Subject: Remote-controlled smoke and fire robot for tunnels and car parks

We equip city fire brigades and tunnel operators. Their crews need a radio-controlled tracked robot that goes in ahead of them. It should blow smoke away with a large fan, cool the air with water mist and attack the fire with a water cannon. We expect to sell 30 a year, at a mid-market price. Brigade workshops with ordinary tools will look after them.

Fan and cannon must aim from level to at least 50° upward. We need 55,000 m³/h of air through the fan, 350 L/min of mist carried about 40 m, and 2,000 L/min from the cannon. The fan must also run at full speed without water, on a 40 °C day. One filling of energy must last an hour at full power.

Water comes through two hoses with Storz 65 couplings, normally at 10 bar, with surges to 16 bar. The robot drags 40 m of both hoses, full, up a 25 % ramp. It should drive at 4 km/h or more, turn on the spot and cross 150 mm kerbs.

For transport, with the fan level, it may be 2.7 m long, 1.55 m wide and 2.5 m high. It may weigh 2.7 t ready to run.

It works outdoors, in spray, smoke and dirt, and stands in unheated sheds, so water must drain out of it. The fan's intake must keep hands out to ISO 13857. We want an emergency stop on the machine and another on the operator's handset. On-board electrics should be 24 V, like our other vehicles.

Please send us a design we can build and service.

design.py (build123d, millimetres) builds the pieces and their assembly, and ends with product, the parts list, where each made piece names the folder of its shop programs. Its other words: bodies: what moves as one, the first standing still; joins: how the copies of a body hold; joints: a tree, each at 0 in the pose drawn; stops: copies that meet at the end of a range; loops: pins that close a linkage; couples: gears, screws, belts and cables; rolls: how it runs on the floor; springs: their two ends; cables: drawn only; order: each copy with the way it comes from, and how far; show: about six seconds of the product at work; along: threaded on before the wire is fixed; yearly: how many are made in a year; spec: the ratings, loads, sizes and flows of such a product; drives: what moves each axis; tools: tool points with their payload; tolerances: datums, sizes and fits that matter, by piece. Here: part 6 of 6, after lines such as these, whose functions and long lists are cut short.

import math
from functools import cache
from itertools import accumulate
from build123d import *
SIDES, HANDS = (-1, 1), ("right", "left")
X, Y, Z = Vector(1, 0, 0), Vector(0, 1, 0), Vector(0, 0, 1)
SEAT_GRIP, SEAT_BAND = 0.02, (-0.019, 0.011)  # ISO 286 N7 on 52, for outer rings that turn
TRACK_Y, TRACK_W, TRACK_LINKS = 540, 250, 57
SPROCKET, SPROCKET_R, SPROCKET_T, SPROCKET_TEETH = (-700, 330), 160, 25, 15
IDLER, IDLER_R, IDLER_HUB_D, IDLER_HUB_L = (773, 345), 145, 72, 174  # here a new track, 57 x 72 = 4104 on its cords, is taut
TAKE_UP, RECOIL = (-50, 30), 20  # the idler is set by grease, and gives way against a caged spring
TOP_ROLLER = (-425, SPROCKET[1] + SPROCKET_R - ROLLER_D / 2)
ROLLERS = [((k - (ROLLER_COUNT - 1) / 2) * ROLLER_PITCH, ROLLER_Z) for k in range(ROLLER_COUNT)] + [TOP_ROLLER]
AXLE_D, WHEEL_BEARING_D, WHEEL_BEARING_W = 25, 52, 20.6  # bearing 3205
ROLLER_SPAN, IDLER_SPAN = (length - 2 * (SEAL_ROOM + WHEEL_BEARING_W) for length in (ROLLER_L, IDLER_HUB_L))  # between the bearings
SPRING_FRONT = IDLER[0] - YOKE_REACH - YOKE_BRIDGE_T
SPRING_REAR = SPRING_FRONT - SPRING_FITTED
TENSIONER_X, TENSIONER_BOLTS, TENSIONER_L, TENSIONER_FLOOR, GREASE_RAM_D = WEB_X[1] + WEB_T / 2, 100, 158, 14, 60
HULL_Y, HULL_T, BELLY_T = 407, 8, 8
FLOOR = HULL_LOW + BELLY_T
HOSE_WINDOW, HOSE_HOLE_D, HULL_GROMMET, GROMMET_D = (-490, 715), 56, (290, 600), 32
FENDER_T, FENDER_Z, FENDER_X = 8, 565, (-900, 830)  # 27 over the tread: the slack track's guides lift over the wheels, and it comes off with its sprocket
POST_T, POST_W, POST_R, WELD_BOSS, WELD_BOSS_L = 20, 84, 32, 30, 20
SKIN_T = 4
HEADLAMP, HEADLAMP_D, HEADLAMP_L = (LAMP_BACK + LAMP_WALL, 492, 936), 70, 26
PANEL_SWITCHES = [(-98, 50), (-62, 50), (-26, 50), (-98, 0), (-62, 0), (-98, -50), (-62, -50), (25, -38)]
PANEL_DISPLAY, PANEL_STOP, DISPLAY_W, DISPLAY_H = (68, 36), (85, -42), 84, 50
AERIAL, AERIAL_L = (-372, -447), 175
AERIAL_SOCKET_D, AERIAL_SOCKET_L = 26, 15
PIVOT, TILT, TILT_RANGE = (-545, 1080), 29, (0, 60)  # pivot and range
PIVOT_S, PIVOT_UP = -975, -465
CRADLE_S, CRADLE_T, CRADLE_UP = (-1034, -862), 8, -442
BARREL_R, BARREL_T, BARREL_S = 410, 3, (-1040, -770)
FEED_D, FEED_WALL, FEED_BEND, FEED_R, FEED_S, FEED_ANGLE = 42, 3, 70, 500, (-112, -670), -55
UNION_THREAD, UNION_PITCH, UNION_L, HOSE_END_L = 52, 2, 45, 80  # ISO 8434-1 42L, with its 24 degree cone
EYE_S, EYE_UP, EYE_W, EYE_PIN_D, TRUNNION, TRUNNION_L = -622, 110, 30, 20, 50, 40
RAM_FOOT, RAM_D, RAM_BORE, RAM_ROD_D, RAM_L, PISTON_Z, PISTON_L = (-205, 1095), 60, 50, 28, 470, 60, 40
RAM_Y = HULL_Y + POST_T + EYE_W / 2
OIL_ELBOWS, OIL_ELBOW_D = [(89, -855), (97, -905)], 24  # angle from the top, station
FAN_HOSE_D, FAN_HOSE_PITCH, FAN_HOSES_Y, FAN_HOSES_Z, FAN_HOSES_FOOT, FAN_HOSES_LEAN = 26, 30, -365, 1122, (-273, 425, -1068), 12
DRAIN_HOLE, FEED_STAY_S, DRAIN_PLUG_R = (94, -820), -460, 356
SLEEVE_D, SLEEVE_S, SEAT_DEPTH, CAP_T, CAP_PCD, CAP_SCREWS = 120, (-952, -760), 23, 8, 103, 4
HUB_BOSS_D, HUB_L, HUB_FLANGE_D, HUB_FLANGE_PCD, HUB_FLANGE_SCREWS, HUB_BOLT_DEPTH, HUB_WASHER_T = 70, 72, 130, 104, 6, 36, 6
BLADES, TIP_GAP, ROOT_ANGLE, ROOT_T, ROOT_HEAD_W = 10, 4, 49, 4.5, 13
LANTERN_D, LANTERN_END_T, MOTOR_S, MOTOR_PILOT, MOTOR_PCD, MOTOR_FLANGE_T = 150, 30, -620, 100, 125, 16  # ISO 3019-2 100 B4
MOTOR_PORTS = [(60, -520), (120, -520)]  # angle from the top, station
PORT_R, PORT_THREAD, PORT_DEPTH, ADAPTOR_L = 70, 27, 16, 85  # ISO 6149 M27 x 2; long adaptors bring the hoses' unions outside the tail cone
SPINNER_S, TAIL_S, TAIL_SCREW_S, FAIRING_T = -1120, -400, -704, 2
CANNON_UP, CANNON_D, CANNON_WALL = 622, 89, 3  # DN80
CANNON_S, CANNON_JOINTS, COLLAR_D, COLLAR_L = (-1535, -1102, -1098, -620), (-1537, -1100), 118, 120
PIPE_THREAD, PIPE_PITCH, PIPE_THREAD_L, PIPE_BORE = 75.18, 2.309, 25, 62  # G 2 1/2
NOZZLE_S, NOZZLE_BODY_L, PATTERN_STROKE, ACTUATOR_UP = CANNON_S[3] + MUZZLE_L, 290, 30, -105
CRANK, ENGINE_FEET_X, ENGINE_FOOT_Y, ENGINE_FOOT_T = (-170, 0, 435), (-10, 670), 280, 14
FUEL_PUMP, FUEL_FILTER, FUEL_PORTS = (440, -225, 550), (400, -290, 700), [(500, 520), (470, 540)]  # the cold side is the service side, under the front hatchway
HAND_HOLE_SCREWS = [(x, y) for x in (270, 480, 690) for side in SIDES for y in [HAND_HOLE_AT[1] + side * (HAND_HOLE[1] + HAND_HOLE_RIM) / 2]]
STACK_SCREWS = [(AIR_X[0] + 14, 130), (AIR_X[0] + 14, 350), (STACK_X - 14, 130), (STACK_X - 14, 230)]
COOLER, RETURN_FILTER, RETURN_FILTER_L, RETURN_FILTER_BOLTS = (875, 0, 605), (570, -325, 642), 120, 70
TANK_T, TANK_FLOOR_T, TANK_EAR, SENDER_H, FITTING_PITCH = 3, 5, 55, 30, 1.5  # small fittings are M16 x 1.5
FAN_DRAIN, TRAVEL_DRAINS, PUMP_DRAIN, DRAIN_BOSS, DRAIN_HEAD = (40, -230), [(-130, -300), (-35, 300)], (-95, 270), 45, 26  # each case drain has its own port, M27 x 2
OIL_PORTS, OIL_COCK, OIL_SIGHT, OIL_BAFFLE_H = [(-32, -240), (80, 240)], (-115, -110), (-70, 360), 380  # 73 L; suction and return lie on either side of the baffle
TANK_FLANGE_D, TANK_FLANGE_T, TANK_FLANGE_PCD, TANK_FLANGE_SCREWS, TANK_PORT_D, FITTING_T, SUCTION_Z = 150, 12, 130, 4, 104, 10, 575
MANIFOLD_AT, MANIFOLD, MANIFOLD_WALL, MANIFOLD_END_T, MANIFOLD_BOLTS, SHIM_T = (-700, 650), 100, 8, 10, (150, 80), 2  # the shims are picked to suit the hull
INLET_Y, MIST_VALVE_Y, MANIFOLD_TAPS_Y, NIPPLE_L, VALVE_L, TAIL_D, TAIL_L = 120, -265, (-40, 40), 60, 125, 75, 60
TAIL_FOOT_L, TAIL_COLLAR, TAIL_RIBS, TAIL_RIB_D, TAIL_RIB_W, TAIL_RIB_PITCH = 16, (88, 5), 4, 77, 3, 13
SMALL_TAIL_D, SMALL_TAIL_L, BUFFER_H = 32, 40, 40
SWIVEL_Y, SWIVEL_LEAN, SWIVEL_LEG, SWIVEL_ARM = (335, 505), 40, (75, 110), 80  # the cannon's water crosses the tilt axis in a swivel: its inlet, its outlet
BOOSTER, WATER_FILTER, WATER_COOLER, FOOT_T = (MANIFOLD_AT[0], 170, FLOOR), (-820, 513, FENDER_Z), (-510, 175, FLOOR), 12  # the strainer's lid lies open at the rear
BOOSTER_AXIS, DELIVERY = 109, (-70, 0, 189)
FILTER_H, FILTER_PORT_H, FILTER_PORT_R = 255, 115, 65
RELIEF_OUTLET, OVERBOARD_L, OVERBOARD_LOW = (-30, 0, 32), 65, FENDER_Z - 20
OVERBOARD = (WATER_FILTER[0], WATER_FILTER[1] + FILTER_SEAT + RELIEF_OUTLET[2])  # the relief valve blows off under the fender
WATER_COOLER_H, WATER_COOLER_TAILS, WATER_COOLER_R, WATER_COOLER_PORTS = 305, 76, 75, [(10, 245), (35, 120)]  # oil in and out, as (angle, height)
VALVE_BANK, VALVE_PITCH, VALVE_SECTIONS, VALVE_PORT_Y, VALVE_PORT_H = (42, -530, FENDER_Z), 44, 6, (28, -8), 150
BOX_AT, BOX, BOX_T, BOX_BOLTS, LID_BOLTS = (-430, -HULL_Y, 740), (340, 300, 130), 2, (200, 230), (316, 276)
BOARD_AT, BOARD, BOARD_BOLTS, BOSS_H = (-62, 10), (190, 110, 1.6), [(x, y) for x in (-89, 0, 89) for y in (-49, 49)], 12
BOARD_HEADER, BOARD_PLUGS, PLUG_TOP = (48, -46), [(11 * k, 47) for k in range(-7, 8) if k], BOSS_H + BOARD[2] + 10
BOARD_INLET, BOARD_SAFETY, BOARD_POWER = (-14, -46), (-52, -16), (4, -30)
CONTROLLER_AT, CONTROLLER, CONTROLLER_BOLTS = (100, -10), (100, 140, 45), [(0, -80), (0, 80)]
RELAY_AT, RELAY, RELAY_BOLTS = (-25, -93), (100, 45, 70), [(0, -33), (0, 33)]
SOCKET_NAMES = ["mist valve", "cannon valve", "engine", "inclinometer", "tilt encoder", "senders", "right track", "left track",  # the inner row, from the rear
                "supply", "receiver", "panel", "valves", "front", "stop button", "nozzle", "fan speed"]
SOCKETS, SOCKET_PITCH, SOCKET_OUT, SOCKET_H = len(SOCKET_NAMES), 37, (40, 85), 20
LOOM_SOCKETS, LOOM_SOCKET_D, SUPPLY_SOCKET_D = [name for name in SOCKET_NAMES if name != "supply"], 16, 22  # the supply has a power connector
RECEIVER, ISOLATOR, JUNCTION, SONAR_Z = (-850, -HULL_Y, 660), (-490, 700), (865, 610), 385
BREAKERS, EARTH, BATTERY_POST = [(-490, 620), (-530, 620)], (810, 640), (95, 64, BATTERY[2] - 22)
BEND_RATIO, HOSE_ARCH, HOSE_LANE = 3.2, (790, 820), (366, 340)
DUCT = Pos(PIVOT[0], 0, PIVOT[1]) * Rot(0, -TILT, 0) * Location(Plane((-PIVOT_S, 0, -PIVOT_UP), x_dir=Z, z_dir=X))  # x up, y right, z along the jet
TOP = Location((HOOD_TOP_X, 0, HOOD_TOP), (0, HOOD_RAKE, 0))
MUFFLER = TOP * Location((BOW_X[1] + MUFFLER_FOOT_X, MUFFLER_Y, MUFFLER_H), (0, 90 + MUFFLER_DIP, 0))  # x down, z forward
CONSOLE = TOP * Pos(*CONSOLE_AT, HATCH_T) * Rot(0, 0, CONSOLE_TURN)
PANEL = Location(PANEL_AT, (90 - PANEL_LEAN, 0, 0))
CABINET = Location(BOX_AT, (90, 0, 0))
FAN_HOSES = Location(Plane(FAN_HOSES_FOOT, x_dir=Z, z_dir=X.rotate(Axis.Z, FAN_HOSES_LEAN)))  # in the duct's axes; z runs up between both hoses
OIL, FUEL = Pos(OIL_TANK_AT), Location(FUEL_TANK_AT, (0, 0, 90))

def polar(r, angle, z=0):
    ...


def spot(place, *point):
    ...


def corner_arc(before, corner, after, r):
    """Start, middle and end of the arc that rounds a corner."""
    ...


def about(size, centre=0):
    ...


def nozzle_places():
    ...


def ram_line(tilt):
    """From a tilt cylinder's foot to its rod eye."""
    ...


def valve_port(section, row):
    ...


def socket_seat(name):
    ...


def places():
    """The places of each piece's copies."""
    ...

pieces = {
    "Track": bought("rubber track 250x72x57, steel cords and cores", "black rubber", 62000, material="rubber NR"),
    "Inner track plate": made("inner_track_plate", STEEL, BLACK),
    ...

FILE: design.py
# ---------------------------------------------------------------- Bodies, joints and joins
# Screws that turn, are short or clamp plastic: their thread lock is a polyamide patch (DIN 267-28), as a liquid would craze the skins
LOCKED = ("Track frame bolt", "Axle bolt", "Travel motor screw", "Sprocket screw", "Rear panel screw", "Engine screw", "Tank screw", "Manifold screw", "Box screw", "Earth screw",
          "Hood screw", "Side cover screw", "Stay screw", "Nose screw", "Guard screw", "Waist screw", "Tail cone screw", "Blade screw", "Hub bolt",
          "Hub screw", "Bell screw", "Flywheel screw", "Air duct screw", "Muffler screw", "Swivel screw", "Buffer screw", "Mount screw", "Tray screw", "Outlet guard screw")


def names(*pieces):
    """Every copy of these pieces."""
    return [piece + ", thread lock" * (piece in LOCKED) + f"-{k + 1}" for piece in pieces for k in range(len(places()[piece]))]


def some(piece, first, count=1):
    """count copies of a piece, after the first ones."""
    return names(piece)[first:first + count]

def half(k, *pieces):
    """The right (0) or left (1) half of these pieces' copies."""
    return [name for piece in pieces for count in [len(places()[piece]) // 2] for name in some(piece, k * count, count)]


def joined(how, ones, others):
    return [[a, b, how] for a in ones for b in others]


def welded(*pairs):
    """Arc welds between all copies of each pair of pieces."""
    return [join for a, b in pairs for join in joined("weld", names(a), names(b))]


def hinge(name, on, at, axis=Y, **more):
    return {"name": name, "type": "hinge", "on": on, "moves": name, "at": at, "axis": axis, **more}


JET, UP = Plane(DUCT).z_dir, Plane(DUCT).x_dir
ROLLING = 2 * len(ROLLERS)  # wheels are counted rollers first, then the idlers

bodies = {
    "frame": names("Belly"),
    "duct": names("Barrel", "Intake bell", "Cone", "Guard ring", "Intake guard", "Guard screw", "Cradle plate", "Pivot lug", "Pivot bush", "Waist ring", "Waist screw",
                  "Trunnion block", "Neck", "Outlet shell", "Liner", "Jacket ring", "Nozzle wall", "Water jacket", "Outlet ring", "Mist nozzle", "Mist pipe", "Pipe stay",
                  "Drip tray", "Tray band", "Oil elbow", "Grommet", "Guide vane", "Support tube", "Support plate", "Support screw", "Bearing sleeve", "Fan bearing outer",
                  "Bearing cap", "Bearing cap screw", "Coupling cover", "Fan motor", "Fan motor screw", "Tail cone", "Tail cone screw", "Rear saddle", "Front saddle",
                  "Rear cannon pipe", "Front cannon pipe", "Muzzle", "Pipe collar", "Cannon elbow", "Nozzle body", "Nozzle actuator", "Tilt encoder",
                  "Guard rib", "Drain plug", "Shaft seal", "Saddle pad", "Guard lug", "Bell screw", "Cradle pad", "Waist dowel", "Mist union", "Mist hose end",
                  "Swivel stay", "Swivel buffer", "Buffer screw", "Swivel outlet", "Ball valve", "Port adaptor", "Tray screw", "Hose tie",
                  "Outlet guard boss", "Outlet guard rim", "Middle outlet bar", "Inner outlet bar", "Outer outlet bar", "Outlet guard screw")
    + some("Eye pin", 2, 2) + some("Module screw", 12, 2) + some("Pipe gasket", 3, 2),
    "fan": names("Fan spindle", "Fan bearing inner", "Key", "Shaft coupling", "Fan motor shaft", "Fan hub", "Fan blade", "Blade clamp", "Blade screw", "Spinner post", "Spinner", "Hub bolt",
                 "Seal sleeve", "Hub key", "Hub boss", "Hub screw", "Hub washer"),
    "pattern": names("Pattern sleeve", "Actuator rod"),
    "console": names("Console", "Console guard", "Console stop button", "Carrying strap"),
}
joints = [
    hinge("tilt", "frame", (PIVOT[0], 0, PIVOT[1]), -Y, moves="duct", range=[end - TILT for end in TILT_RANGE]),
    hinge("fan", "duct", spot(DUCT, 0, 0, sum(SLEEVE_S) / 2), JET),
    {"name": "pattern", "type": "slide", "on": "duct", "moves": "pattern", "at": spot(DUCT, CANNON_UP, 0, NOZZLE_S + NOZZLE_BODY_L), "axis": JET, "range": [-PATTERN_STROKE, 0]},
    {"name": "console", "type": "slide", "on": "frame", "moves": "console", "at": CONSOLE.position, "axis": Z, "range": [0, 300], "loose": True},  # the operator takes it before the duct is lowered
]
loops, couples, springs, stops = [], [], [], []
joins = welded(
    ("Belly", "Hull side"), ("Bearer", "Hull side"), ("Pivot beam", "Hull side"), ("Pivot stand", "Pivot beam"), ("Rear bumper", "Belly"), ("Bumper cap", "Rear bumper"),
    ("Bumper deck", "Bumper face"), ("Bumper back", "Bumper deck"), ("Bumper arm", "Bumper back"), ("Bumper arm", "Belly"),
    ("Oil tank shell", "Oil tank floor"), ("Oil tank side", "Oil tank shell"), ("Oil tank side", "Oil tank floor"),
    ("Fuel tank shell", "Fuel tank floor"), ("Fuel tank side", "Fuel tank shell"), ("Fuel tank side", "Fuel tank floor"), ("Fuel tank neck", "Fuel tank shell"),
    ("Manifold end", "Manifold"), ("Nipple", "Manifold"), ("Hose tail", "Manifold"), ("Swivel stand", "Pivot beam"), ("Towing eye", "Belly"),
    ("Oil tank baffle", "Oil tank floor"), ("Oil tank baffle", "Oil tank side"), ("Fuel tank baffle", "Fuel tank floor"), ("Fuel tank baffle", "Fuel tank side"),
    ("Tank flange", "Oil tank floor"), ("Clean-out ring", "Oil tank shell"), *(("Outer fuel tank side", f"Fuel tank {part}") for part in ("shell", "floor", "baffle")),
    ("Air chute", "Belly"), ("Overboard pipe", "Left fender"), ("Air duct roof", "Front air duct floor"),
    *((f"{wall} air duct wall", sheet) for wall in ("Inner", "Outer") for sheet in ("Rear air duct floor", "Front air duct floor", "Air duct roof")),
    *((disc, "Muffler shell") for disc in ("Rear muffler cap", "Front muffler cap", "Muffler baffle")), ("Muffler core", "Muffler baffle"), ("Muffler rail", "Band lug"),
    ("Support plate", "Support tube"), ("Guide vane", "Support tube"), ("Guide vane", "Barrel"), ("Cone", "Barrel"), ("Intake bell", "Barrel"), ("Guard lug", "Guard ring"),
    ("Cradle pad", "Barrel"), ("Cradle plate", "Cradle pad"), ("Pivot lug", "Cradle plate"), ("Oil elbow", "Barrel"), ("Rear saddle", "Intake bell"), ("Saddle pad", "Barrel"),
    ("Front saddle", "Saddle pad"), ("Guard rib", "Intake guard"), ("Mist union", "Mist pipe"),
    ("Rear cannon pipe", "Rear saddle"), ("Front cannon pipe", "Front saddle"), ("Muzzle", "Front cannon pipe"),
    ("Water jacket", "Outlet ring"), ("Outlet shell", "Outlet ring"), ("Nozzle wall", "Outlet ring"), ("Mist pipe", "Water jacket"), ("Pipe stay", "Outlet shell"),
    ("Pipe stay", "Mist pipe"), ("Jacket ring", "Nozzle wall"), ("Jacket ring", "Water jacket"), ("Liner", "Jacket ring"), ("Neck", "Outlet shell"), ("Waist ring", "Neck"),
    ("Waist ring", "Liner"), ("Trunnion block", "Waist ring"), ("Tray band", "Outlet shell"),
    ("Outlet guard boss", "Outlet ring"), *((f"{bar} outlet bar", "Outlet guard rim") for bar in ("Middle", "Inner", "Outer")))
joins += joined("weld", names("Side nose tab", "Front nose tab"), ["Bumper deck-2"]) + [
    *([boss, f"{wall}-1", "weld"] for boss, wall in zip(names("Tank boss"), ("Oil tank shell", *["Oil tank floor"] * 2, *["Fuel tank shell"] * 3, "Outer fuel tank side"))),
    *([boss, f"Oil tank {wall}-1", "weld"] for boss, wall in zip(names("Drain boss"), ("shell", *["floor"] * 3))),
    *([nut, "Air duct roof-1" if x > 0 else "Rear air duct floor-1", "weld"] for nut, (x, _) in zip(names("Weld nut"), HAND_HOLE_SCREWS + STACK_SCREWS)),
    ["Air chute-1", "Hull side-2", "weld"], ["Filler neck-1", "Clean-out cover-1", "weld"], ["Filler neck-2", "Fuel tank neck-1", "weld"],
    *([eye, bumper, "weld"] for eye, bumper in zip(names("Towing eye"), names("Bumper arm", "Rear bumper", "Rear bumper"))),
    ["Swivel stay-1", "Cradle plate-2", "weld"], *joined("glue", names("Grille", "Grille rim", "Aerial socket"), ["Hood-1"]),
    *joined("weld", names("Muffler band"), names("Muffler shell")),  # drawn tight by their screws, then tacked
    *joined("press", names("Waist dowel"), names("Waist ring")), *joined("glue", names("Seal sleeve"), names("Fan spindle")),  # retaining compound also seals under the sleeves
    *joined("press", names("Muffler packing"), names("Muffler shell")),
    ["Exhaust pipe-1", "Rear muffler cap-1", "weld"], ["Tailpipe-1", "Front muffler cap-1", "weld"],
    ["Rear muffler foot-1", "Muffler band-1", "weld"], ["Front muffler foot-1", "Muffler band-2", "weld"],
    ["Exhaust elbow-1", "Engine-1", "clamp"], ["Exhaust elbow-1", "Exhaust pipe-1", "clamp"],
    ["Pipe collar-1", "Cannon elbow-1", "clamp"], ["Pipe collar-1", "Rear cannon pipe-1", "clamp"],
    ["Pipe collar-2", "Rear cannon pipe-1", "clamp"], ["Pipe collar-2", "Front cannon pipe-1", "clamp"],
    ["Shaft coupling-1", "Fan spindle-1", "clamp"], ["Shaft coupling-1", "Fan motor shaft-1", "clamp"],
    ["Panel housing-1", "Right side cover-1", "glue"], ["Display-1", "Control panel-1", "glue"], ["Grommet-1", "Barrel-1", "snap"], ["Hull grommet-1", "Hull side-1", "snap"],
    ["Battery pad-1", "Battery strap-1", "glue"], ["Battery fuse-1", "Battery-1", "clamp"], ["Exhaust lagging-1", "Exhaust pipe-1", "tie"],
]
for k, (side, hand) in enumerate(zip(SIDES, HANDS)):
    y, Hand, line = side * TRACK_Y, hand.title(), ram_line(TILT)
    track, adjuster, yoke, barrel, rod = (f"{hand} {part}" for part in ("track", "adjuster", "yoke", "cylinder", "rod"))
    idler_ends = 2 * (ROLLING + k)
    bodies[track] = half(k, "Sprocket", "Travel motor hub", "Sprocket screw")
    bodies[adjuster] = half(k, "Grease ram", "Spring seat")
    bodies[yoke] = half(k, "Yoke bridge", "Yoke arm", "Tie rod", "Tie rod nut", "Recoil spring", "Idler axle", "Idler sleeve", "Idler distance tube")
    bodies[yoke] += [n for piece in ("Wheel bearing inner", "Axle washer", "Axle bolt") for n in some(piece, idler_ends, 2)] + some("Bearing spacer", ROLLING + 2 * k, 2)
    bodies[barrel], bodies[rod] = half(k, "Cylinder barrel"), half(k, "Cylinder rod", "Rod eye")
    joints += [
        hinge(track, "frame", (SPROCKET[0], y, SPROCKET[1])),
        {"name": adjuster, "type": "slide", "on": "frame", "moves": adjuster, "at": (TENSIONER_X + TENSIONER_L, y, IDLER[1]), "axis": X, "range": TAKE_UP,
         "holds_by": half(k, "Grease cylinder", "Grease ram")},
        {"name": yoke, "type": "slide", "on": adjuster, "moves": yoke, "at": (IDLER[0], y, IDLER[1]), "axis": X, "range": [-RECOIL, 0]},
        hinge(barrel, "frame", (RAM_FOOT[0], side * RAM_Y, RAM_FOOT[1]), range=[sign * line.get_angle(ram_line(end)) for sign, end in zip(SIDES, TILT_RANGE[::-1])]),
        {"name": rod, "type": "slide", "on": barrel, "moves": rod, "at": Vector(RAM_FOOT[0], side * RAM_Y, RAM_FOOT[1]) + line / 2, "axis": line.normalized(),
         "range": [ram_line(end).length - line.length for end in TILT_RANGE]},
    ]
    loops.append({"between": [rod, "duct"], "at": spot(DUCT, EYE_UP, -side * RAM_Y, EYE_S), "axis": Y})
    springs.append({"copy": f"Recoil spring-{k + 1}", "from": [yoke, (SPRING_FRONT, y, IDLER[1])], "to": [adjuster, (SPRING_REAR, y, IDLER[1])]})
    stops += [{"joint": adjuster, "at": end, "between": half(k, "Idler sleeve", "Outer track plate")[1:]} for end in TAKE_UP]
    stops += [{"joint": yoke, "at": 0, "between": half(k, "Tie rod nut", "Spring seat")}, {"joint": yoke, "at": -RECOIL, "between": half(k, "Tie rod", "Grease ram")}]
    wheels = [(f"{hand} roller {j + 1}", "frame", at, n, f"Roller-{n + 1}") for j, at in enumerate(ROLLERS) for n in [k * len(ROLLERS) + j]]
    for name, carrier, (x, z), n, hub in [*wheels, (f"{hand} idler", yoke, IDLER, ROLLING + k, f"Idler hub-{k + 1}")]:
        outer, rim = some("Wheel bearing outer", 2 * n, 2) + some("Wheel seal", 2 * n, 2), hub.replace("hub", "wheel")
        bodies[name] = sorted({rim, hub}) + outer
        joints.append(hinge(name, carrier, (x, y, z)))
        joins += joined("press", outer, [hub])
        couples.append({"follows": name, "drive": track, "between": [rim, f"Sprocket-{k + 1}"], "belt": f"Track-{k + 1}"})
    joins += joined("weld", half(k, "Track web", "Spring web"), half(k, "Inner track plate", "Outer track plate"))
    joins += joined("weld", half(k, "Track pad", "Motor pad"), half(k, "Inner track plate")) + joined("press", half(k, "Grease ram"), half(k, "Spring seat"))
    joins += joined("weld", some("Weld boss", k), half(k, "Cylinder post")) + joined("weld", half(k, "Cover stay"), [f"{Hand} fender-1"])
    joins += joined("weld", half(k, "Yoke arm", "Tie rod"), half(k, "Yoke bridge")) + joined("weld", half(k, "Idler wheel"), half(k, "Idler hub"))
    joins += joined("weld", [f"{Hand} fender-1", *half(k, "Cylinder post", "Tank ledge")], half(k, "Hull side"))
    joins += joined("press", half(k, "Pivot bush"), half(k, "Pivot lug")) + joined("weld", half(k, "Cover stand-off"), half(k, "Track cover"))
    joins += [[dowel, pad, "press"] for dowel, pad in zip(half(k, "Track frame dowel"), half(k, "Motor pad", "Track pad"))]
    joins += joined("snap", half(k, "Flap valve"), half(k, "Fuel tank baffle"))
    joins += joined("weld", names("Band lug")[k::2], half(k, "Muffler band")) + joined("weld", half(k, "Foot spacer"), names("Rear muffler foot", "Front muffler foot")[k:k + 1])
    joins += joined("press", half(k, "Shaft seal"), half(k, "Bearing cap")) + joined("press", half(k, "Fan bearing inner"), ["Fan spindle-1"])
    joins += joined("glue", ["Hood-1"], [f"{Hand} lamp housing-1"]) + joined("glue", half(k, "Lamp strip", "Cover nut"), [f"{Hand} side cover-1"])


# ---------------------------------------------------------------- Order of assembly
def put(what, way=None, travel=60, **more):
    """A step: copies, a group as "@name", or all copies of a piece."""
    what = what if isinstance(what, list) else [what] if what[0] == "@" or what not in places() else names(what)
    return {"put": what, **({"from": way, "travel": travel} if way else {}), **more}


def group(name, steps, way=None, travel=300, **more):
    """Steps that are built aside, and the step that brings them in."""
    return [{"group": name, "steps": steps}, put("@" + name, way, travel, **more)]


def end_steps(piece, first, out):
    """The two copies at the inner and outer end of an axle."""
    return [put(some(piece, first + j), out * end) for j, end in enumerate(SIDES)]


def bearing_steps(n, tube, out):
    first, second = (put([f"Wheel bearing {ring}-{2 * n + j + 1}" for ring in ("outer", "inner")], out * end) for j, end in enumerate(SIDES))
    return [first, put(tube, out, 200), second, *end_steps("Wheel seal", 2 * n, out)]


def track_steps(k):
    out, hand, idler = Y * SIDES[k], HANDS[k], ROLLING + k
    tensioner = [put(half(k, "Yoke bridge")), put(half(k, "Tie rod"), -X), put(half(k, "Yoke arm"), X), put(half(k, "Recoil spring"), -X, 300),
                 put(half(k, "Spring seat"), -X, 100), put(half(k, "Tie rod nut"), -X), put(half(k, "Grease cylinder", "Grease ram"), -X)]  # the spring is caged under a press
    steps = [put(half(k, "Inner track plate")), put(half(k, "Track pad", "Motor pad"), -out), put(half(k, "Track web", "Spring web"), out), put(half(k, "Outer track plate"), out),
             put(half(k, "Track frame dowel"), -out), *group(f"{hand} tensioner", tensioner, X, 740), put(half(k, "Tensioner screw"), -X),
             *group(f"{hand} idler", [put(half(k, "Idler hub")), put(half(k, "Idler wheel"), out, 120), *bearing_steps(idler, half(k, "Idler distance tube"), out),
                                      *end_steps("Bearing spacer", ROLLING + 2 * k, out)], X),
             put(half(k, "Idler axle"), out, 250), *end_steps("Idler sleeve", 2 * k, out), *end_steps("Axle washer", 2 * idler, out), *end_steps("Axle bolt", 2 * idler, out)]
    for j, at in enumerate(ROLLERS):
        n = k * len(ROLLERS) + j
        roller = [put(some("Roller", n)), *bearing_steps(n, some("Roller distance tube", n), out), put(some("Bearing spacer", n), -out)]
        steps += [*group(f"{hand} roller {j + 1}", roller, path=[out * 2, Z * (120 if at == TOP_ROLLER else -120)]), put(some("Roller axle", n), out, 250),
                  put(some("Roller sleeve", n), out), *end_steps("Axle washer", 2 * n, out), *end_steps("Axle bolt", 2 * n, out)]
    steps += [put(half(k, "Travel motor case", "Travel motor hub"), out, 350), put(half(k, "Travel motor screw"), -out), put(half(k, "Sprocket"), out, 150),
              put(half(k, "Sprocket screw"), out, 150), put(half(k, "Track"), in_place="wound"),  # levered over the drawn-back idler
              *group(f"{hand} track cover", [put(half(k, "Track cover")), put(half(k, "Cover stand-off"), -out)], out, 60), put(half(k, "Track cover screw"), out)]
    return [*group(f"{hand} track unit", steps, out, 400), put(half(k, "Track frame bolt"), path=[out * -120, X * 100, Z * 900])]


def from_flanks(*parts, travel=60):
    return [put(half(k, piece), Y * side, travel) for piece in parts for k, side in enumerate(SIDES)]


def along_own_axes(piece, travel=40):
    return [put([name], Plane(place).z_dir, travel) for name, place in zip(names(piece), places()[piece])]


def nozzle_steps():
    """Nozzles that stand behind each other go in together."""
    lines = {}
    for (angle, _), step in zip(nozzle_places(), along_own_axes("Mist nozzle")):
        lines.setdefault(angle, put([], path=[step["from"] * 20, JET * 450]))["put"] += step["put"]
    return list(lines.values())


def blade_steps():
    """Each blade slides along its slot."""
    return [put([name], spot(place, *Y.rotate(Axis.X, -ROOT_ANGLE)) - place.position, 120) for name, place in zip(names("Fan blade"), places()["Fan blade"])]


def band_steps(k, end):
    steps = [put(half(k, "Muffler band")), put(names("Band lug")[k::2], Z), put(f"{end} muffler foot", -Z), put(half(k, "Foot spacer"), -Z)]
    return group(f"{end.lower()} band", steps, Plane(MUFFLER).z_dir, 600)


def tank_steps(tank, *inside):
    return [put(f"{tank} tank floor"), put(f"{tank} tank side", Z), put(f"{tank} tank baffle", Z, 420), *inside, put(f"{tank} tank shell", Z, 450)]


hull_steps = [
    put("Belly"), *from_flanks("Hull side"), put("Bearer", Z, 800), put("Air chute", Z, 500), put("Tank ledge", Z, 300), put("Pivot beam", Z, 150), put("Pivot stand", Z), put("Swivel stand", Z),
    put("Right fender", -Y), put("Left fender", Y), put("Overboard pipe", Z), put("Cover stay", Z), put("Cylinder post", Z, 400), put(some("Weld boss", 0, 2), Z),
    put("Rear bumper", -X), *from_flanks("Bumper cap"), put("Bumper arm", X), put("Towing eye", -Z, 150),
    *group("bumper", [put("Bumper deck-1"), put("Bumper back", Z), put("Bumper deck-2", Z), put("Bumper face", X, 200), put(names("Side nose tab", "Front nose tab"), Z)], X)]
water_steps = [
    *group("booster", [put("Booster pump"), put("Drain valve-1", -Z)], path=[Z * 300, X * -60, Z * 700]), put(some("Foot screw", 0, 4), Z, 900),
    *group("water cooler", [put("Water cooler"), put("Drain valve-2", -Z)], path=[Z * 30, X * 160, Z * 900]),
    put(some("Foot screw", 4, 4), path=[Z * 400, X * 160, Z * 500]),
    *group("manifold", [put("Manifold"), *from_flanks("Manifold end"), *along_own_axes("Nipple"), put("Hose tail", Z), *along_own_axes("Pipe gasket")[:3],
                        put("Mist valve", -Z), put("Hose inlet", -X), put(["Drain cock-2", "Thermal relief valve-1"], -Z)], path=[Z * 200, X * -100, Z * 700]),
    put("Manifold shim", Z, 330), *from_flanks("Manifold screw"),
    *group("strainer", [put("Water filter"), put("Mist relief valve", Y), put("Drain valve-3", -Z)], Z, 400), put(some("Foot screw", 12, 4), Z, 400), *along_own_axes("Pressure sender")]
engine_steps = [
    put("Engine"), put("Flywheel coupling", -X), put("Flywheel screw", -X, 80), put("Pump plate", -X), put("Pump plate screw", -X), put("Oil pumps", -X), put("Pump screw", -X, 480),
    put("Engine mount", -Z), put("Engine screw", Z),
    *group("air duct", [put("Inner air duct wall"), put(names("Rear air duct floor", "Front air duct floor"), Y), put("Air duct roof", Y, 300), put("Weld nut", path=[Z * -20, Y * 300]),
                        put("Outer air duct wall", Y)], Y),
    put("Air duct screw", Y, 300), put("Exhaust elbow", path=[X * -50, Z * 400]), put("Air duct cover", Z), put(some("Air cover screw", 0, len(HAND_HOLE_SCREWS)), Z)]
oil_tank_steps = [
    *tank_steps("Oil"), put("Tank flange", -Z), put("Clean-out ring", Z), *along_own_axes("Tank boss")[:3], *along_own_axes("Drain boss"),
    *along_own_axes("Drain tube", 230), put("Oil temperature sender", -Z, 80), put(names("Suction strainer", "Return diffuser"), -Z, 220), put("Tank flange screw", -Z, 160),
    put("Sight glass", -Y), put("Drain cock-1", -Z), put("Clean-out gasket", Z),
    *group("clean-out cover", [put("Clean-out cover"), put("Filler neck-1", Z)], Z), put("Clean-out screw", Z), put("Filler cap-1", Z)]
fuel_tank_steps = [
    *tank_steps("Fuel", put("Outer fuel tank side", Y), *along_own_axes("Flap valve")), put("Fuel tank neck", Z), put("Filler neck-2", Z), *along_own_axes("Tank boss")[3:],
    put(names("Dip tube", "Fuel level sender"), Z, 230), put("Fuel drain valve", Y)]
power_steps = [
    *water_steps, put("Hull grommet", -Y), put("Obstacle sensor", X), put("Sensor nut", -X),
    *group("power pack", engine_steps, path=[Z * 275, X * 130, Z * 700]), put("Mount screw", -Z),
    put("Oil cooler", Z, 450), put("Cooler screw", Z), put("Return filter", path=[X * -25, Z * 450]), put("Return filter screw", -Y),
    put("Hood bow", Z, 500), *from_flanks("Bow screw"), *group("oil tank", oil_tank_steps, Z, 620), *group("fuel tank", fuel_tank_steps, path=[Z * 30, Y * 12, Z * 700]),
    put("Tank screw", Z), put("Valve bank", Z, 600), put(some("Foot screw", 8, 4), Z)]
electric_steps = [
    put("Earth screw", -Y), put("Battery frame", Z, 300), put("Battery", Z, 300), put("Battery fuse", Z),
    put("Battery pad", Z), put("Battery strap", Z, 250), put("Battery screw", Z),
    *group("control box", [put("Control box"), put(names("Loom socket", "Supply socket"), Z), put(["Switch nut-3", *some("Back nut", 0, len(LOOM_SOCKETS))], path=[Z * -20, Y * -150]),
                           put("Driver board", -Y, 150), put("Board screw", -Y, 150), put(names("Controller", "Safety relay"), -Y, 150),
                           put(some("Module screw", 0, 4), -Y, 150)], Z, 400),
    put("Box screw", -Y, 150), put("Box lid", -Y), put("Lid screw", -Y), put("Radio receiver", -Y), *from_flanks("Junction box"), put("Body inclinometer", Z),
    *along_own_axes("Module screw")[4:12],
    *group("rear panel", [put("Rear panel"), put(names("Isolator", "Circuit breaker"), X), put(["Switch nut-2", *names("Toggle nut")[-2:]], -X)], -X, 300),
    put("Rear panel screw", -X), put("Isolator key", -X)]
cartridge_steps = [
    put("Bearing sleeve"), put("Fan spindle", JET, 320), *(put(half(k, "Fan bearing outer", "Fan bearing inner"), JET * end, 120) for k, end in enumerate(SIDES)),
    *(put(half(k, "Seal sleeve"), JET * end, 100) for k, end in enumerate(SIDES)),
    *(step for k, end in enumerate(SIDES) for step in group(f"sealed cap {k + 1}", [put(half(k, "Bearing cap")), put(half(k, "Shaft seal"), JET * -end)], JET * end, 100)),
    *(put(half(k, "Bearing cap screw"), JET * end) for k, end in enumerate(SIDES)), put(names("Hub key", "Key"), UP), put("Shaft coupling", JET)]
mist_head_steps = [
    put("Outlet ring"), put("Outlet guard boss", JET), put("Water jacket", -JET), put("Outlet shell", -JET, 250),
    *group("mist feed", [put("Mist pipe"), put("Mist union", -JET)], Plane(places()["Mist pipe"][0]).x_dir, 60), put("Pipe stay", Plane(places()["Mist pipe"][0]).y_dir),
    put("Nozzle wall", -JET, 550), put("Jacket ring", -JET, 350), put("Liner", -JET, 350), put("Neck", -JET, 200), put("Waist ring", -JET, 250), put("Trunnion block", JET),
    put("Tray band", -UP, 150), put("Drip tray", -UP, 150), *along_own_axes("Tray screw"),
    put("Waist dowel", -JET), put("Mist hose end", -JET), put("Drain plug", JET), *nozzle_steps(),
    *group("outlet guard", [put("Outlet guard rim"), put(names("Middle outlet bar", "Inner outlet bar", "Outer outlet bar"), JET)], JET, 60), put("Outlet guard screw", JET)]
duct_steps = [
    put("Support tube"), put("Support plate-1", -JET), put("Support plate-2", JET, 150), put("Guide vane", JET, 300), put("Barrel", -JET, 300), put("Cone", JET, 150),
    put("Intake bell", -JET), *along_own_axes("Oil elbow"), put("Cradle pad", -UP), put("Cradle plate", -UP), put("Pivot lug", -UP, 100), put("Swivel stay", -UP, 150),
    put("Saddle pad", UP), put("Rear saddle", UP), put("Front saddle", UP), put("Rear cannon pipe", UP), put("Pipe collar-2", JET, 80),
    *group("cannon barrel", [put("Front cannon pipe"), put("Muzzle", JET)], JET, 400), put("Pipe collar-1", -JET, 100), put("Cannon elbow", -JET, 100),
    *from_flanks("Pivot bush"), *along_own_axes("Grommet"), put("Tilt encoder", JET), put(some("Module screw", 12, 2), JET),
    *group("bearing cartridge", cartridge_steps, -JET, 750), put(half(0, "Support screw"), -JET), put("Coupling cover", JET, 200), put(half(1, "Support screw"), JET, 200),
    put(names("Fan motor", "Fan motor shaft"), JET, 100), put("Fan motor screw", JET), put("Tail cone", JET, 320), *along_own_axes("Tail cone screw"), *along_own_axes("Port adaptor", 80),
    *group("mist head", mist_head_steps, JET, 500), put("Waist screw", -JET),
    *group("rotor", [put("Fan hub"), put("Hub boss", JET, 100), put("Hub screw", -JET), *blade_steps(), *along_own_axes("Blade clamp"),
                     *(put(half(k, "Blade screw"), JET * end) for k, end in enumerate(SIDES))], -JET, 450),
    put("Spinner post", -JET, 350), put("Spinner", -JET, 400), put("Hub washer", -JET, 300), put("Hub bolt", -JET, 400),
    *group("guard ring", [put("Guard ring"), put("Guard lug", JET)], -JET, 60), *along_own_axes("Bell screw"),
    *group("guard", [put("Intake guard"), put("Guard rib", JET)], -JET, 60), put("Guard screw", -JET),
    put("Pipe gasket-5", JET), put(names("Nozzle body", "Pattern sleeve", "Nozzle actuator", "Actuator rod"), JET)]
panel_way, muffler_way = Plane(PANEL).z_dir, Plane(MUFFLER).z_dir
body_steps = [
    *along_own_axes("Cushion washer")[10:], put("Nose", X, 300), *along_own_axes("Cushion washer")[6:10], *along_own_axes("Nose screw"),
    *group("hood", [put("Hood"), put("Grille", -X, 100), *(put(f"{hand.title()} lamp housing", X, 350) for hand in HANDS), put("Headlamp", X, 200),
                    put(some("Back nut", len(LOOM_SOCKETS), 2), path=[X * -40, Z * -200]), put("Grille rim", X), *along_own_axes("Aerial socket")], Z, 400),
    put("Stack lid", path=[X * -12, Z * 100]),
    *group("muffler", [put("Muffler shell"), put("Muffler packing", muffler_way, 450), *(put(half(k, "Muffler baffle"), muffler_way * end, 150) for k, end in enumerate(SIDES)),
                       *along_own_axes("Muffler core", 450), put("Rear muffler cap", -muffler_way), put("Front muffler cap", muffler_way),
                       put("Tailpipe", muffler_way, 150), put("Exhaust pipe", -muffler_way, 150), *band_steps(0, "Rear"), *band_steps(1, "Front"),
                       put("Band screw", -Y), put("Band nut", Y), put("Muffler rail", Z), put("Exhaust lagging", in_place="wound")], Z, 250),
    put(names("Air cover screw")[len(HAND_HOLE_SCREWS):], Z, 30),
    put("Muffler screw", Plane(TOP).z_dir, 30), put("Engine hatch", path=[Plane(TOP).z_dir * 2, Y * -200, Z * 300]), put("Hood screw", Plane(TOP).z_dir, 30),
    *along_own_axes("Aerial")]
cover_steps = [
    *group("right cover", [put("Right side cover"), put(["Lamp strip-1", "Cover nut-1"], Y, 120), put("Panel housing", -Y, 120),
                           *group("panel", [put("Control panel"), *(put(piece, panel_way) for piece in ("Toggle switch", "Emergency stop button", "Display")),
                                            put(names("Toggle nut")[:-2], -panel_way), put("Switch nut-1", -panel_way)], panel_way, 80), put("Panel screw", panel_way)], -Y),
    *group("left cover", [put("Left side cover"), put(["Lamp strip-2", "Cover nut-2"], -Y, 120)], Y),
    *along_own_axes("Cushion washer")[:6], *from_flanks("Side cover screw"),
    *(put(step["put"], path=[step["from"] * 30, Y * -120 * side, X * -600]) for side, step in zip(SIDES, along_own_axes("Stay screw")))]
order = [
    *hull_steps, *track_steps(0), *track_steps(1), *power_steps, *electric_steps, *body_steps,
    *group("duct", duct_steps, Z, 500), *from_flanks("Pivot pin", "Pivot pin screw", "Grease nipple"),
    *group("swivel", [put(names("Swivel inlet", "Swivel outlet")), put("Swivel buffer", JET), put("Pipe gasket-4", UP), put("Ball valve", UP)], path=[UP * 40, Y * 300]),
    put("Swivel screw", Y, 200), put("Buffer screw", JET),
    *(put(half(k, "Cylinder barrel", "Cylinder rod", "Rod eye"), Y * side, 30) for k, side in enumerate(SIDES)), *along_own_axes("Eye pin", 55),
    put("Hose tie", in_place="tied"), put("Filler cap-2", Z), *cover_steps, put(bodies["console"], Z, 300)]


# ---------------------------------------------------------------- Hoses and cables; their ways under the covers
def lead(d, *legs, finish="black rubber"):
    """A hose or cable; each leg is a body and the corners that it is laid round, the duct's in the duct's own frame."""
    through = []
    for body, *corners in legs:
        points = [spot(DUCT, *c) if body == "duct" else Vector(c) for c in corners]
        ways = [(b - a).normalized() for a, b in zip(points, points[1:])]
        through.append([body, points[0], ways[0]])
        for k in range(len(points) - 2):
            start, _, end = corner_arc(*points[k:k + 3], BEND_RATIO * d)
            through += [[body, start, ways[k]], [body, end, ways[k + 1]]]
        through.append([body, points[-1], ways[-1]])
    return {"d": d, "finish": finish, "through": through}


def laid(d, *corners, **finish):
    return lead(d, ("frame", *corners), **finish)


def from_valve(section, row, top=None, lane=None, down=None):
    """Up from a port of the valve bank, and over the hull's side into a lane."""
    x, y, z = Vector(VALVE_BANK) + valve_port(section, row)
    top, lane = top or HOSE_ARCH[row], lane or -HOSE_LANE[row]
    return [(x, y, z), (x, y, top)] + ([(x, lane, top), (x, lane, down)] if down else [])


def from_socket(name, top):
    x, y, z = spot(CABINET, *socket_seat(name))
    return (x, y, z + SOCKET_H), (x, y, top)


def in_box(d, start, end):
    """A lead in the control box, from a socket or a terminal, over what stands there, and down onto a terminal."""
    over = BOX[2] - 16
    first = [socket_seat(start) - Y * 12, socket_seat(start) - Y * 34, (socket_seat(start).X, 90, over)] if start in SOCKET_NAMES else [start, (*start[:2], over)]
    return laid(d, *(spot(CABINET, *c) for c in (*first, (*end[:2], over), end)))


def on_board(x, y):
    return BOARD_AT[0] + x, BOARD_AT[1] + y, PLUG_TOP


def on_controller(k):
    return CONTROLLER_AT[0] + 12 * (k % 7 - 3), CONTROLLER_AT[1] + 45 - 25 * (k // 7), BOSS_H + CONTROLLER[2]


def on_relay(k):
    return RELAY_AT[0] + 22 * (k - 1.5), RELAY_AT[1], BOSS_H + RELAY[2]


def ram_port(k, row):
    return (f"{HANDS[k]} cylinder", *(spot(places()["Cylinder barrel"][k], 44, SIDES[k] * SIDES[row] * 7, z) for z in (20, 48)))


def through_grommet(up):
    """From the fan motor's end, out of the tail cone and through the barrel."""
    angle, s = DRAIN_HOLE
    return [polar(r, angle, z) + X * up for r, z in ((0, MOTOR_S + 170), (0, TAIL_S + 65), (170, TAIL_S + 65), (230, s), (BARREL_R + 66, s))]


def bundle(ahead):
    """Up the barrel beside the fan's hoses, as far as their elbows."""
    return [(up, out, s + ahead) for up, out, s in ((-340, 335, -1015), (-225, 395, -1028), (-28, 436, -1022))]


def fan_hoses(row):
    """From a port of the fan pump, up ahead of the oil tank, and back to the duct."""
    (angle, s), (port, port_s) = OIL_ELBOWS[1 - row], MOTOR_PORTS[1 - row]
    x, lane, y = -285 - 50 * row, -235 - FAN_HOSE_PITCH * row, about(FAN_HOSE_PITCH, FAN_HOSES_Y)[1 - row]
    start, knee = (spot(FAN_HOSES, 0, FAN_HOSE_PITCH * (0.5 - row), along) for along in (0, 215 + 72 * row))
    return [lead(FAN_HOSE_D, ("frame", (x, -85, CRANK[2]), (x, lane, CRANK[2]), (-85, lane, CRANK[2]), (-85, lane, 800), (-92, y, 1010), (-92, y, FAN_HOSES_Z), (-500, y, FAN_HOSES_Z)),
                 ("duct", start, knee, polar(BARREL_R + 56, angle, s - 70))),
            lead(24, ("duct", polar(PORT_R + ADAPTOR_L, port, port_s), polar(270, port, port_s), polar(290, angle, s), polar(BARREL_R - 20, angle, s)))]


def up_to_tank(port, z):
    """Up into a case drain's fitting under the oil tank."""
    x, y, head = spot(OIL, *port, -WELD_BOSS_L - DRAIN_HEAD)
    return (x, y, z), (x, y, head)


def cooler_port(k, r=WATER_COOLER_R):
    return Vector(WATER_COOLER) + polar(r, *WATER_COOLER_PORTS[k])


def fuel_hose(row):
    """Feed (0) and return (1) go round the engine's front to its cold side."""
    x, y, z = spot(places()["Dip tube"][row], 0, 0, 9)
    (port, level), front = FUEL_PORTS[row], 870 - 20 * row
    return laid(14, (x + 15, y, z), (640, y, z), (front - 50, y, 730), (front - 50, 330, 730), (front - 50, 330, level), (front, 200, level), (front, -385, level), (port, -385, level), (port, FUEL_PUMP[1], level))


def lamp_leads(side):
    x, y, z = HEADLAMP[0] - 24, side * HEADLAMP[1], HEADLAMP[2]
    return [laid(5, (880, side * 428, 635), (880, side * 428, 700), (790, side * 450, 840), (790, y, z), (x, y, z)),
            laid(4, (865, side * 437, 610), (865, side * 630, 610), (810, side * 630, 618), (810, side * 663, 618))]


WATER_HOSE, LIVE, BIG_HOSE, SMALL_HOSE = "#26262a rubber", "#b02018 rubber", TAIL_D + 13, SMALL_TAIL_D + 12
DRAIN_HOSE, FLUSH_HOSE = 18, 26  # bores 12 and 19: a motor's case stays under 1 bar, even cold
MOTOR_FACE, POST_Z = SPROCKET[0] + 60, FENDER_Z + BATTERY_POST[2] + 12
SILL = [(-175, -620, POST_Z), (-265, -620, FENDER_Z + 12), (-600, -620, FENDER_Z + 12), (-740, -520, FENDER_Z + 12)]
CANNON_TAIL = [Vector(CANNON_UP, 0, 2 * CANNON_JOINTS[0] - CANNON_S[0]) + polar(r, -110, -140) for r in (120, 560)]
SUCTION, RETURN = (spot(OIL, *port, -TANK_FLANGE_T) for port in OIL_PORTS)
COOLER_OUT, COOLER_IN = ((WATER_COOLER[0], y) for y in about(WATER_COOLER_TAILS, WATER_COOLER[1]))
FILTER_PORTS, DELIVERY_AT = Vector(WATER_FILTER) + Z * FILTER_PORT_H, Vector(BOOSTER) + Vector(DELIVERY)
PRESSURE_PLUG, FUEL_PLUG, OIL_PLUG = ([spot(places()[sender][0], 0, 0, h + out) for out in (30, 0)]
                                      for sender, h in (("Pressure sender", 45), ("Fuel level sender", SENDER_H), ("Oil temperature sender", SENDER_H)))

oil_hoses = [
    laid(BIG_HOSE, (SUCTION.X, SUCTION.Y + 80, SUCTION_Z), (SUCTION.X, 80, SUCTION_Z)),  # tank to pumps, 145 L/min at 0.55 m/s
    laid(20, *from_valve(4, 0, lane=-300, down=CRANK[2]), (-470, -300, CRANK[2]), (-470, -70, CRANK[2])),  # travel pump
    laid(20, *from_valve(4, 1, lane=-272, down=405), (-572, -272, 405), (-572, -70, 405)),  # auxiliary pump
    laid(SMALL_HOSE, *from_valve(5, 0, 895), (680, -505, 930), (700, -220, 955), (885, -220, 955)),  # return to the air cooler, clear of both filters
    laid(SMALL_HOSE, *((x, *RETURN_FILTER[1:]) for x in (COOLER[0] + 20, RETURN_FILTER[0] + RETURN_FILTER_L / 2))),  # cooler to filter
    laid(SMALL_HOSE, *((x, *RETURN_FILTER[1:]) for x in (RETURN_FILTER[0] - RETURN_FILTER_L / 2, 330)), (310, -235, 350), (-420, -235, 345), (-410, RETURN.Y, 300),
         (RETURN.X, RETURN.Y, 430), RETURN - Z * (FITTING_T + 18)),  # filter to tank
    laid(FLUSH_HOSE, (-250, 85, cooler_port(0).Z), cooler_port(0, 264), cooler_port(0)),  # the fan pump's case drain, by the water cooler
    laid(FLUSH_HOSE, cooler_port(1), *up_to_tank(PUMP_DRAIN, cooler_port(1).Z)),
    lead(DRAIN_HOSE, ("duct", *through_grommet(-3), (-28, 445, -935), *bundle(0)[::-1]), ("frame", (-500, -318, 1125), (-240, -318, 1106), (-240, -249, 1106))),  # the fan motor's
    fuel_hose(0), fuel_hose(1),
]
for row, lane in enumerate(HOSE_LANE):
    riser, behind, left = from_valve(0, row, 900 + 20 * row), 720 + 20 * row, 444 + 16 * row
    oil_hoses += [
        *fan_hoses(row),
        lead(12, ("frame", *riser, (-90, -450 - 16 * row, 1010)), ram_port(0, row)),
        lead(12, ("frame", *riser, (riser[1][0], -lane, riser[1][2] - 60), (-470, -lane, behind), (-470, left, behind), (-385, left, behind + 85), (-95, left, behind + 85), (-95, left - 10, 990)),
             ram_port(1, row)),  # round the back of the oil tank, away from the engine
        laid(20, *from_valve(1, row, down=SPROCKET[1]), (MOTOR_FACE, -lane, SPROCKET[1])),
        laid(20, *from_valve(2, row, down=300), (30 * row - 260, -lane, 300), (30 * row - 260, HOSE_LANE[1 - row], 300), *((x, HOSE_LANE[1 - row], SPROCKET[1]) for x in (-520, MOTOR_FACE))),
        laid(20, *from_valve(3, row, down=270), (30 * row - 340, -lane, 270), *((x, 265 + 30 * row, 270) for x in (30 * row - 340, -540)), (BOOSTER[0] + 47, 265 + 30 * row, 302)),
    ]
for side, port in zip(SIDES, TRAVEL_DRAINS):
    oil_hoses += [
        laid(8, (173, -540, 685), (225, -540, 685), (225, -384, 685), (225, -384, 575), (-560, -384, 575), *[(-560, 372, 575)] * (side > 0), (-660, side * 372, 540), (-660, side * 372, 365)),  # range pilot
        laid(DRAIN_HOSE, (-740, side * 340, 365), (-740, side * 340, 535), (-540, side * 345, 535), *up_to_tank(port, 535)),  # case drain
    ]

water_hoses = [  # each goes over the whole of its tails, under two bolted clamps
    laid(BIG_HOSE, *((BOOSTER[0], y, FLOOR + BOOSTER_AXIS) for y in (MIST_VALVE_Y + TAIL_D, BOOSTER[1] - 50)), finish=WATER_HOSE),
    laid(SMALL_HOSE, DELIVERY_AT, DELIVERY_AT + Z * 80, FILTER_PORTS - Y * 240, FILTER_PORTS - Y * FILTER_PORT_R, finish=WATER_HOSE),
    laid(SMALL_HOSE, FILTER_PORTS + X * FILTER_PORT_R, (WATER_COOLER[0], WATER_FILTER[1], FILTER_PORTS.Z), (*COOLER_IN, FILTER_PORTS.Z), (*COOLER_IN, FLOOR + WATER_COOLER_H), finish=WATER_HOSE),
    laid(SMALL_HOSE, spot(places()["Mist relief valve"][0], *RELIEF_OUTLET), (*OVERBOARD, FENDER_Z + 5), finish=WATER_HOSE),
    lead(SMALL_HOSE, ("frame", (*COOLER_OUT, FLOOR + WATER_COOLER_H), (*COOLER_OUT, 620), (-650, 215, 780), (-640, 225, 910)),
         ("duct", (-345, -300, -940), (-170, -425, -915), (70, -455, -915), polar(FEED_R, FEED_ANGLE, -930), polar(FEED_R, FEED_ANGLE, FEED_S[1] - UNION_L - HOSE_END_L + 16)), finish=WATER_HOSE),
    laid(BIG_HOSE, *((MANIFOLD_AT[0], SWIVEL_Y[0], z) for z in (MANIFOLD_AT[1] + MANIFOLD / 2 + TAIL_FOOT_L + TAIL_COLLAR[1], PIVOT[1] - (PIVOT[0] - MANIFOLD_AT[0]) / math.tan(math.radians(SWIVEL_LEAN)))),
         spot(places()["Swivel inlet"][0], *polar(SWIVEL_LEG[0], 180 + SWIVEL_LEAN)), finish=WATER_HOSE),
    lead(BIG_HOSE, ("duct", *((up, -SWIVEL_Y[1], PIVOT_S) for up in (PIVOT_UP + SWIVEL_LEG[1] + VALVE_L, 0)), *CANNON_TAIL[::-1]), finish=WATER_HOSE),  # both of its ends tilt with the duct
]

# Supply: two 12 V 60 Ah batteries in series and the engine's 28 V 55 A alternator; a 250 A fuse on the positive post, then the isolator. The hull is bonded to the negative post.
#   Starter rail, 24 V 170 A: 50 mm2 from the isolator; the engine block is the return.
#   Cooler rail, 24 V 12.5 A: its own 25 A breaker and 4 mm2 to the brushless fan, which a signal from the controller sets (front socket).
#   Control box, 28 V 15.5 A with the engine running: a 25 A breaker, 6 mm2 feed and return by the supply socket to the driver board, whose five fuses share it out:
#     F1, 7.5 A, motion rail: seven coils of 0.9 A, for the fan pump's displacement, tilt and tracks (valves socket).
#     F2, 7.5 A, service rail: booster and range coils, 0.9 A (valves); mist and cannon valves, 0.6 A; lamps, 1.3 A (front); fuel solenoid and start relay, 1.2 A (engine).
#     F3, 3 A, the controller's power outputs: the bridge of the nozzle actuator, 0.8 A and 2 A stalled, whose potentiometer comes back by the same socket.
#     F4, 2 A: the safety relay. F5, 3 A, control rail, 1 A: controller, receiver, display and sensors.
# Stop: both channels of the safety relay run through the stop button and the receiver's safety contacts, each on its own socket. Its three paths break the rails of F1, F2 and F3,
#   and its signal contact tells the controller. Then the spools centre, the track brakes and load-holding valves shut, the water valves close, and nozzle and engine stop.
# The board switches each load on its plus side, fuses it at 2.6 A (1.7 A at 70 C), and takes its return: a core that chafes through to the hull starts nothing.
# Controller: fan speed and track speeds on counter inputs; mist pressure, by which it holds the booster to 16 bar, obstacle sensor (front) and panel switches on inputs;
#   oil temperature, by which it slows the fan from 80 C, and fuel level, of which it warns at the console, on 4-20 mA inputs (senders);
#   receiver, inclinometer, tilt encoder, engine governor and display (panel) on CAN.
BOARD_SOCKETS = ["valves"] * 9 + ["mist valve", "cannon valve", "front", "engine", "engine"]  # where each of the board's load plugs leads
CONTROLLER_SOCKETS = ["receiver", "engine", "panel", "inclinometer", "tilt encoder", "front", "senders", "right track", "nozzle", "left track", "fan speed"]
wiring = [
    laid(12, (499, -461, POST_Z), (541, -461, POST_Z), finish=LIVE),
    laid(12, (255, -477, POST_Z), (255, -620, POST_Z), *SILL, (-790, -505, 700), (-852, -505, 700), finish=LIVE),
    laid(12, (165, -185, 475), (HULL_GROMMET[0], -185, 475), (HULL_GROMMET[0], -320, HULL_GROMMET[1]), (HULL_GROMMET[0], -424, HULL_GROMMET[1]), (240, -445, 625), (240, -620, POST_Z + 20),
         *(Vector(p) + Z * 20 for p in SILL), (-770, -475, 700), (-852, -475, 700), finish=LIVE),
    laid(12, (749, -461, POST_Z), (815, -461, POST_Z), (815, -370, POST_Z), (815, -370, 600), (815, -300, 480), (720, -220, 400), (720, -140, 400)),
    *(laid(6, (-860, -475, 695), (-860, -475, 680), (-830, y, 662), (-830, y, z + 8), (-870, y, z + 8), finish=LIVE) for y, z in BREAKERS),  # isolator to breakers
    laid(6, *from_socket("supply", 945), (-810, -490, 945), (-810, -490, 612), (-870, -490, 612), finish=LIVE),
    laid(6, *from_socket("supply", 960), (-230, -440, 960), (-100, -435, 860), (740, -461, 815), (740, -461, POST_Z + 8)),  # return
    laid(6, (-870, -530, 612), (-800, -530, 612), *(Vector(p) + Z * 36 for p in SILL[::-1]), (240, -600, 775), (820, -500, 775), (830, -56, 790), finish=LIVE),  # cooler fan
    laid(6, (740, -461, POST_Z + 8), (740, -461, 830), (830, -420, 830), (830, -56, 830)),
    laid(8, (749, -463, POST_Z - 6), (EARTH[0], -476, POST_Z - 6), (EARTH[0], -476, EARTH[1]), (EARTH[0], -HULL_Y - 8, EARTH[1])),  # hull bond
    *(laid(4, *from_socket(socket, 985), (spot(PANEL, *p).X, -540, 1010), spot(PANEL, *p, -tail - 14), spot(PANEL, *p, -tail))
      for socket, p, tail in (*(("panel", p, 22) for p in PANEL_SWITCHES), ("panel", PANEL_DISPLAY, 26), ("stop button", PANEL_STOP, 38))),
    laid(6, *from_socket("mist valve", 935), (-614, MIST_VALVE_Y, 935), (-614, MIST_VALVE_Y, 533)),
    lead(6, ("frame", *from_socket("cannon valve", 935), (-470, -370, 935), (-470, 430, 935), (-570, 480, 935), (-625, 495, 990)), ("duct", (-400, -500, -1040), (-340, -505, -1090), (-323, -505, -1090))),
    laid(12, *from_socket("valves", 990), (-215, -520, 990), (-215, -520, 635), (-89, -520, 635)),
    laid(5, *from_socket("valves", 950), (-245, -480, 950), (-140, -450, 900), (-104, -440, 680), (-104, -395, 680), (-104, -300, 640), (-257, -20, 640), (-257, -20, 554)),  # fan pump
    laid(8, *from_socket("front", 940), (-380, -515, 940), (-240, -500, 940), (-240, -450, 700), (-100, -424, 700), (740, -424, 700), (800, -424, 610), (840, -424, 610)),
    laid(8, (890, -424, 610), (965, -424, 610), (965, 424, 610), (890, 424, 610)),
    *lamp_leads(-1), *lamp_leads(1),
    laid(4, (850, -428, 635), (850, -428, 810), (830, -300, 810), (830, -60, 810)),
    laid(5, (850, 428, 635), (850, 428, 690), (835, 387, 690), (835, 387, SONAR_Z - 30), (825, 0, SONAR_Z), (860, 0, SONAR_Z)),
    laid(10, *from_socket("engine", 950), (-455, -385, 950), (-455, -385, 700), (-52, -385, 700), (-52, -300, 700), (0, -280, 700), (0, -235, 700)),
    laid(6, *from_socket("receiver", 932), (-550, -515, 932), (-770, -470, 932), (-770, -430, 660), (-810, -430, 660)),
    laid(4, spot(TOP, *AERIAL, -SKIN_T - AERIAL_SOCKET_L), spot(TOP, *AERIAL, -45), (0, -510, 1030), (-250, -548, 905), (-640, -548, 905), (-830, -432, 800), (-830, -432, 710)),
    laid(5, *from_socket("inclinometer", 938), (-468, -370, 905), (-468, 0, 892), (-533, 0, 892)),
    laid(5, *from_socket("senders", 930), (-375, -390, 930), (-375, -390, 690), (-475, -390, 690), (-475, -390, 600), (-475, -250, 600), *OIL_PLUG),
    laid(5, *from_socket("senders", 960), (-460, -360, 960), (-460, 480, 915), (-560, 570, 700), (-640, 590, 625), *PRESSURE_PLUG),
    laid(5, *from_socket("senders", 967), (-454, -360, 967), (-454, 480, 922), (-300, 550, 860), (0, 550, 860), *FUEL_PLUG),
    lead(5, ("frame", *from_socket("tilt encoder", 945), (-500, -380, 990), (-530, -350, 1040)), ("duct", (-450, 290, -940), (-450, 220, -840), (CRADLE_UP + 12, 90, -840), (CRADLE_UP + 12, 25, -840))),
    lead(8, ("frame", *from_socket("nozzle", 965), (-490, -330, 1005), (-520, -295, 1060)),
         ("duct", *bundle(28)[:2], (-40, 418, -985), (40, 420, -945), (150, 398, -800), (250, 345, -715), (390, 190, -705), (CANNON_UP + ACTUATOR_UP, 0, -700), (CANNON_UP + ACTUATOR_UP, 0, NOZZLE_S - 170))),
    lead(5, ("frame", *from_socket("fan speed", 975), (-505, -335, 1015), (-535, -298, 1060)), ("duct", *bundle(-14)[:2], (-15, 436, -1036), (-15, 445, -935), *through_grommet(9)[::-1])),
    *(laid(5, *from_socket(f"{hand} track", 930), (x, -392, 930), (x, -392, 682), (-470, -392, 682), (-470, -392, 588), *run, (SPROCKET[0], side * 354, 440), (SPROCKET[0], side * 354, 365))
      for hand, side, x, run in zip(HANDS, SIDES, (-338, -300), ([], [(-580, -300, 588), (-580, 354, 588)]))),
    in_box(6, "supply", on_board(*BOARD_INLET)),
    *(in_box(4, socket, on_board(*plug)) for socket, plug in zip(BOARD_SOCKETS, BOARD_PLUGS)),
    *(in_box(4, socket, on_controller(k)) for k, socket in enumerate(CONTROLLER_SOCKETS)),
    in_box(8, on_board(*BOARD_SAFETY), on_relay(0)), in_box(4, "receiver", on_relay(1)), in_box(4, "stop button", on_relay(2)), in_box(4, on_relay(3), on_controller(28)),
    in_box(8, on_board(*BOARD_HEADER), on_controller(21)), in_box(4, on_board(*BOARD_POWER), on_controller(14)),
]
cables = oil_hoses + water_hoses + wiring


def flow(bar, bore, *mouths):
    """Water from a point in one piece to a point in another."""
    return {"of": "water", "bar": bar, "bore": bore, **{end: spot(places()[piece][0], *point) for end, (piece, *point) in zip(("in", "out"), mouths)}}


def held(size, *heights):
    """The tolerance of a turned piece's bores at these heights."""
    return {"features": [{"at": (0, 0, z), "size": size} for z in heights]}


product = {
    "name": "Tracked smoke-exhaust and firefighting robot",
    "yearly": 30,
    "pieces": pieces,
    "bodies": bodies,
    "joins": joins,
    "joints": joints,
    "stops": stops,
    "loops": loops,
    "couples": couples,
    "springs": springs,
    "rolls": {"along": X, "wheels": [[f"{hand} track", f"Sprocket-{k + 1}"] for k, hand in enumerate(HANDS)]},
    "drives": [
        *({"joint": f"{hand} track", "by": half(k, "Travel motor case", "Travel motor hub"), "rated": 1100, "peak": 1900, "speed": 468, "brake": True} for k, hand in enumerate(HANDS)),
        # Both cylinders work side by side, under 80 bar port reliefs, and are rated together; their brake is a pair of load-holding valves
        {"joint": "tilt", "by": half(0, "Cylinder barrel", "Cylinder rod"), "rated": 4000, "peak": 5000, "speed": 5, "brake": True},
        {"joint": "fan", "by": names("Fan motor", "Fan motor shaft"), "rated": 185, "peak": 220, "speed": 15600, "brake": False},  # peak: at the 300 bar relief
        {"joint": "pattern", "by": names("Nozzle actuator", "Actuator rod"), "rated": 500, "peak": 750, "speed": 10, "brake": True},  # its brake is a screw that locks itself
    ],
    # The nozzle carries no mass: its load is the jet's reaction, which stands under "loads"
    "tools": [{"on": "Pattern sleeve-1", "at": spot(DUCT, CANNON_UP, 0, NOZZLE_S + NOZZLE_BODY_L + PATTERN_STROKE), "payload_kg": 0}],
    "tolerances": {
        "Hub boss": held("H7", -HUB_L / 2),
        "Fan hub": held("H7", 0),
        "Bearing sleeve": held("H7", SEAT_DEPTH / 2, SLEEVE_S[1] - SLEEVE_S[0] - SEAT_DEPTH / 2),
        "Roller": held(SEAT_BAND, *about(ROLLER_SPAN + WHEEL_BEARING_W)),
        "Idler hub": held(SEAT_BAND, *about(IDLER_SPAN + WHEEL_BEARING_W)),
    },
    "cables": cables,
    "order": order,
    "show": [
        {"move": {"roll": 700}, "seconds": 1.5},
        {"move": {"tilt": -14, "fan": 360}, "seconds": 1.5},
        {"move": {"tilt": 25, "fan": 1800, "pattern": -PATTERN_STROKE}, "seconds": 2},
        {"move": {"tilt": 0, "fan": 2880, "pattern": 0, "roll": 0}, "seconds": 1.5},
    ],
    "spec": {
        "grams": 2200000, "volts": 24, "use": "vehicle, outdoor, wet", "rpm": 2600,
        "loads": [{"on": "Nozzle body-1", "newtons": 1700, "way": -JET}, {"in": "Manifold-1", "bar": 16}, {"in": "Water jacket-1", "bar": 17}],
        "flows": [
            flow(10, PIPE_BORE, ("Hose inlet", 0, 0, 230), ("Hose tail", 0, 0, TAIL_L)),
            flow(10, PIPE_BORE, ("Swivel inlet", *polar(SWIVEL_LEG[0] + TAIL_L - 10, 180 + SWIVEL_LEAN)), ("Ball valve", 0, 0, VALVE_L + TAIL_L - 10)),
            flow(10, 45, ("Cannon elbow", *polar(110, -110, -140)), ("Nozzle body", 0, 0, NOZZLE_BODY_L - 10)),
            flow(16, 1.5, ("Mist pipe", FEED_R, 0, FEED_S[1] + 10), ("Mist nozzle", 0, 0, 8)),
        ],
    },
}
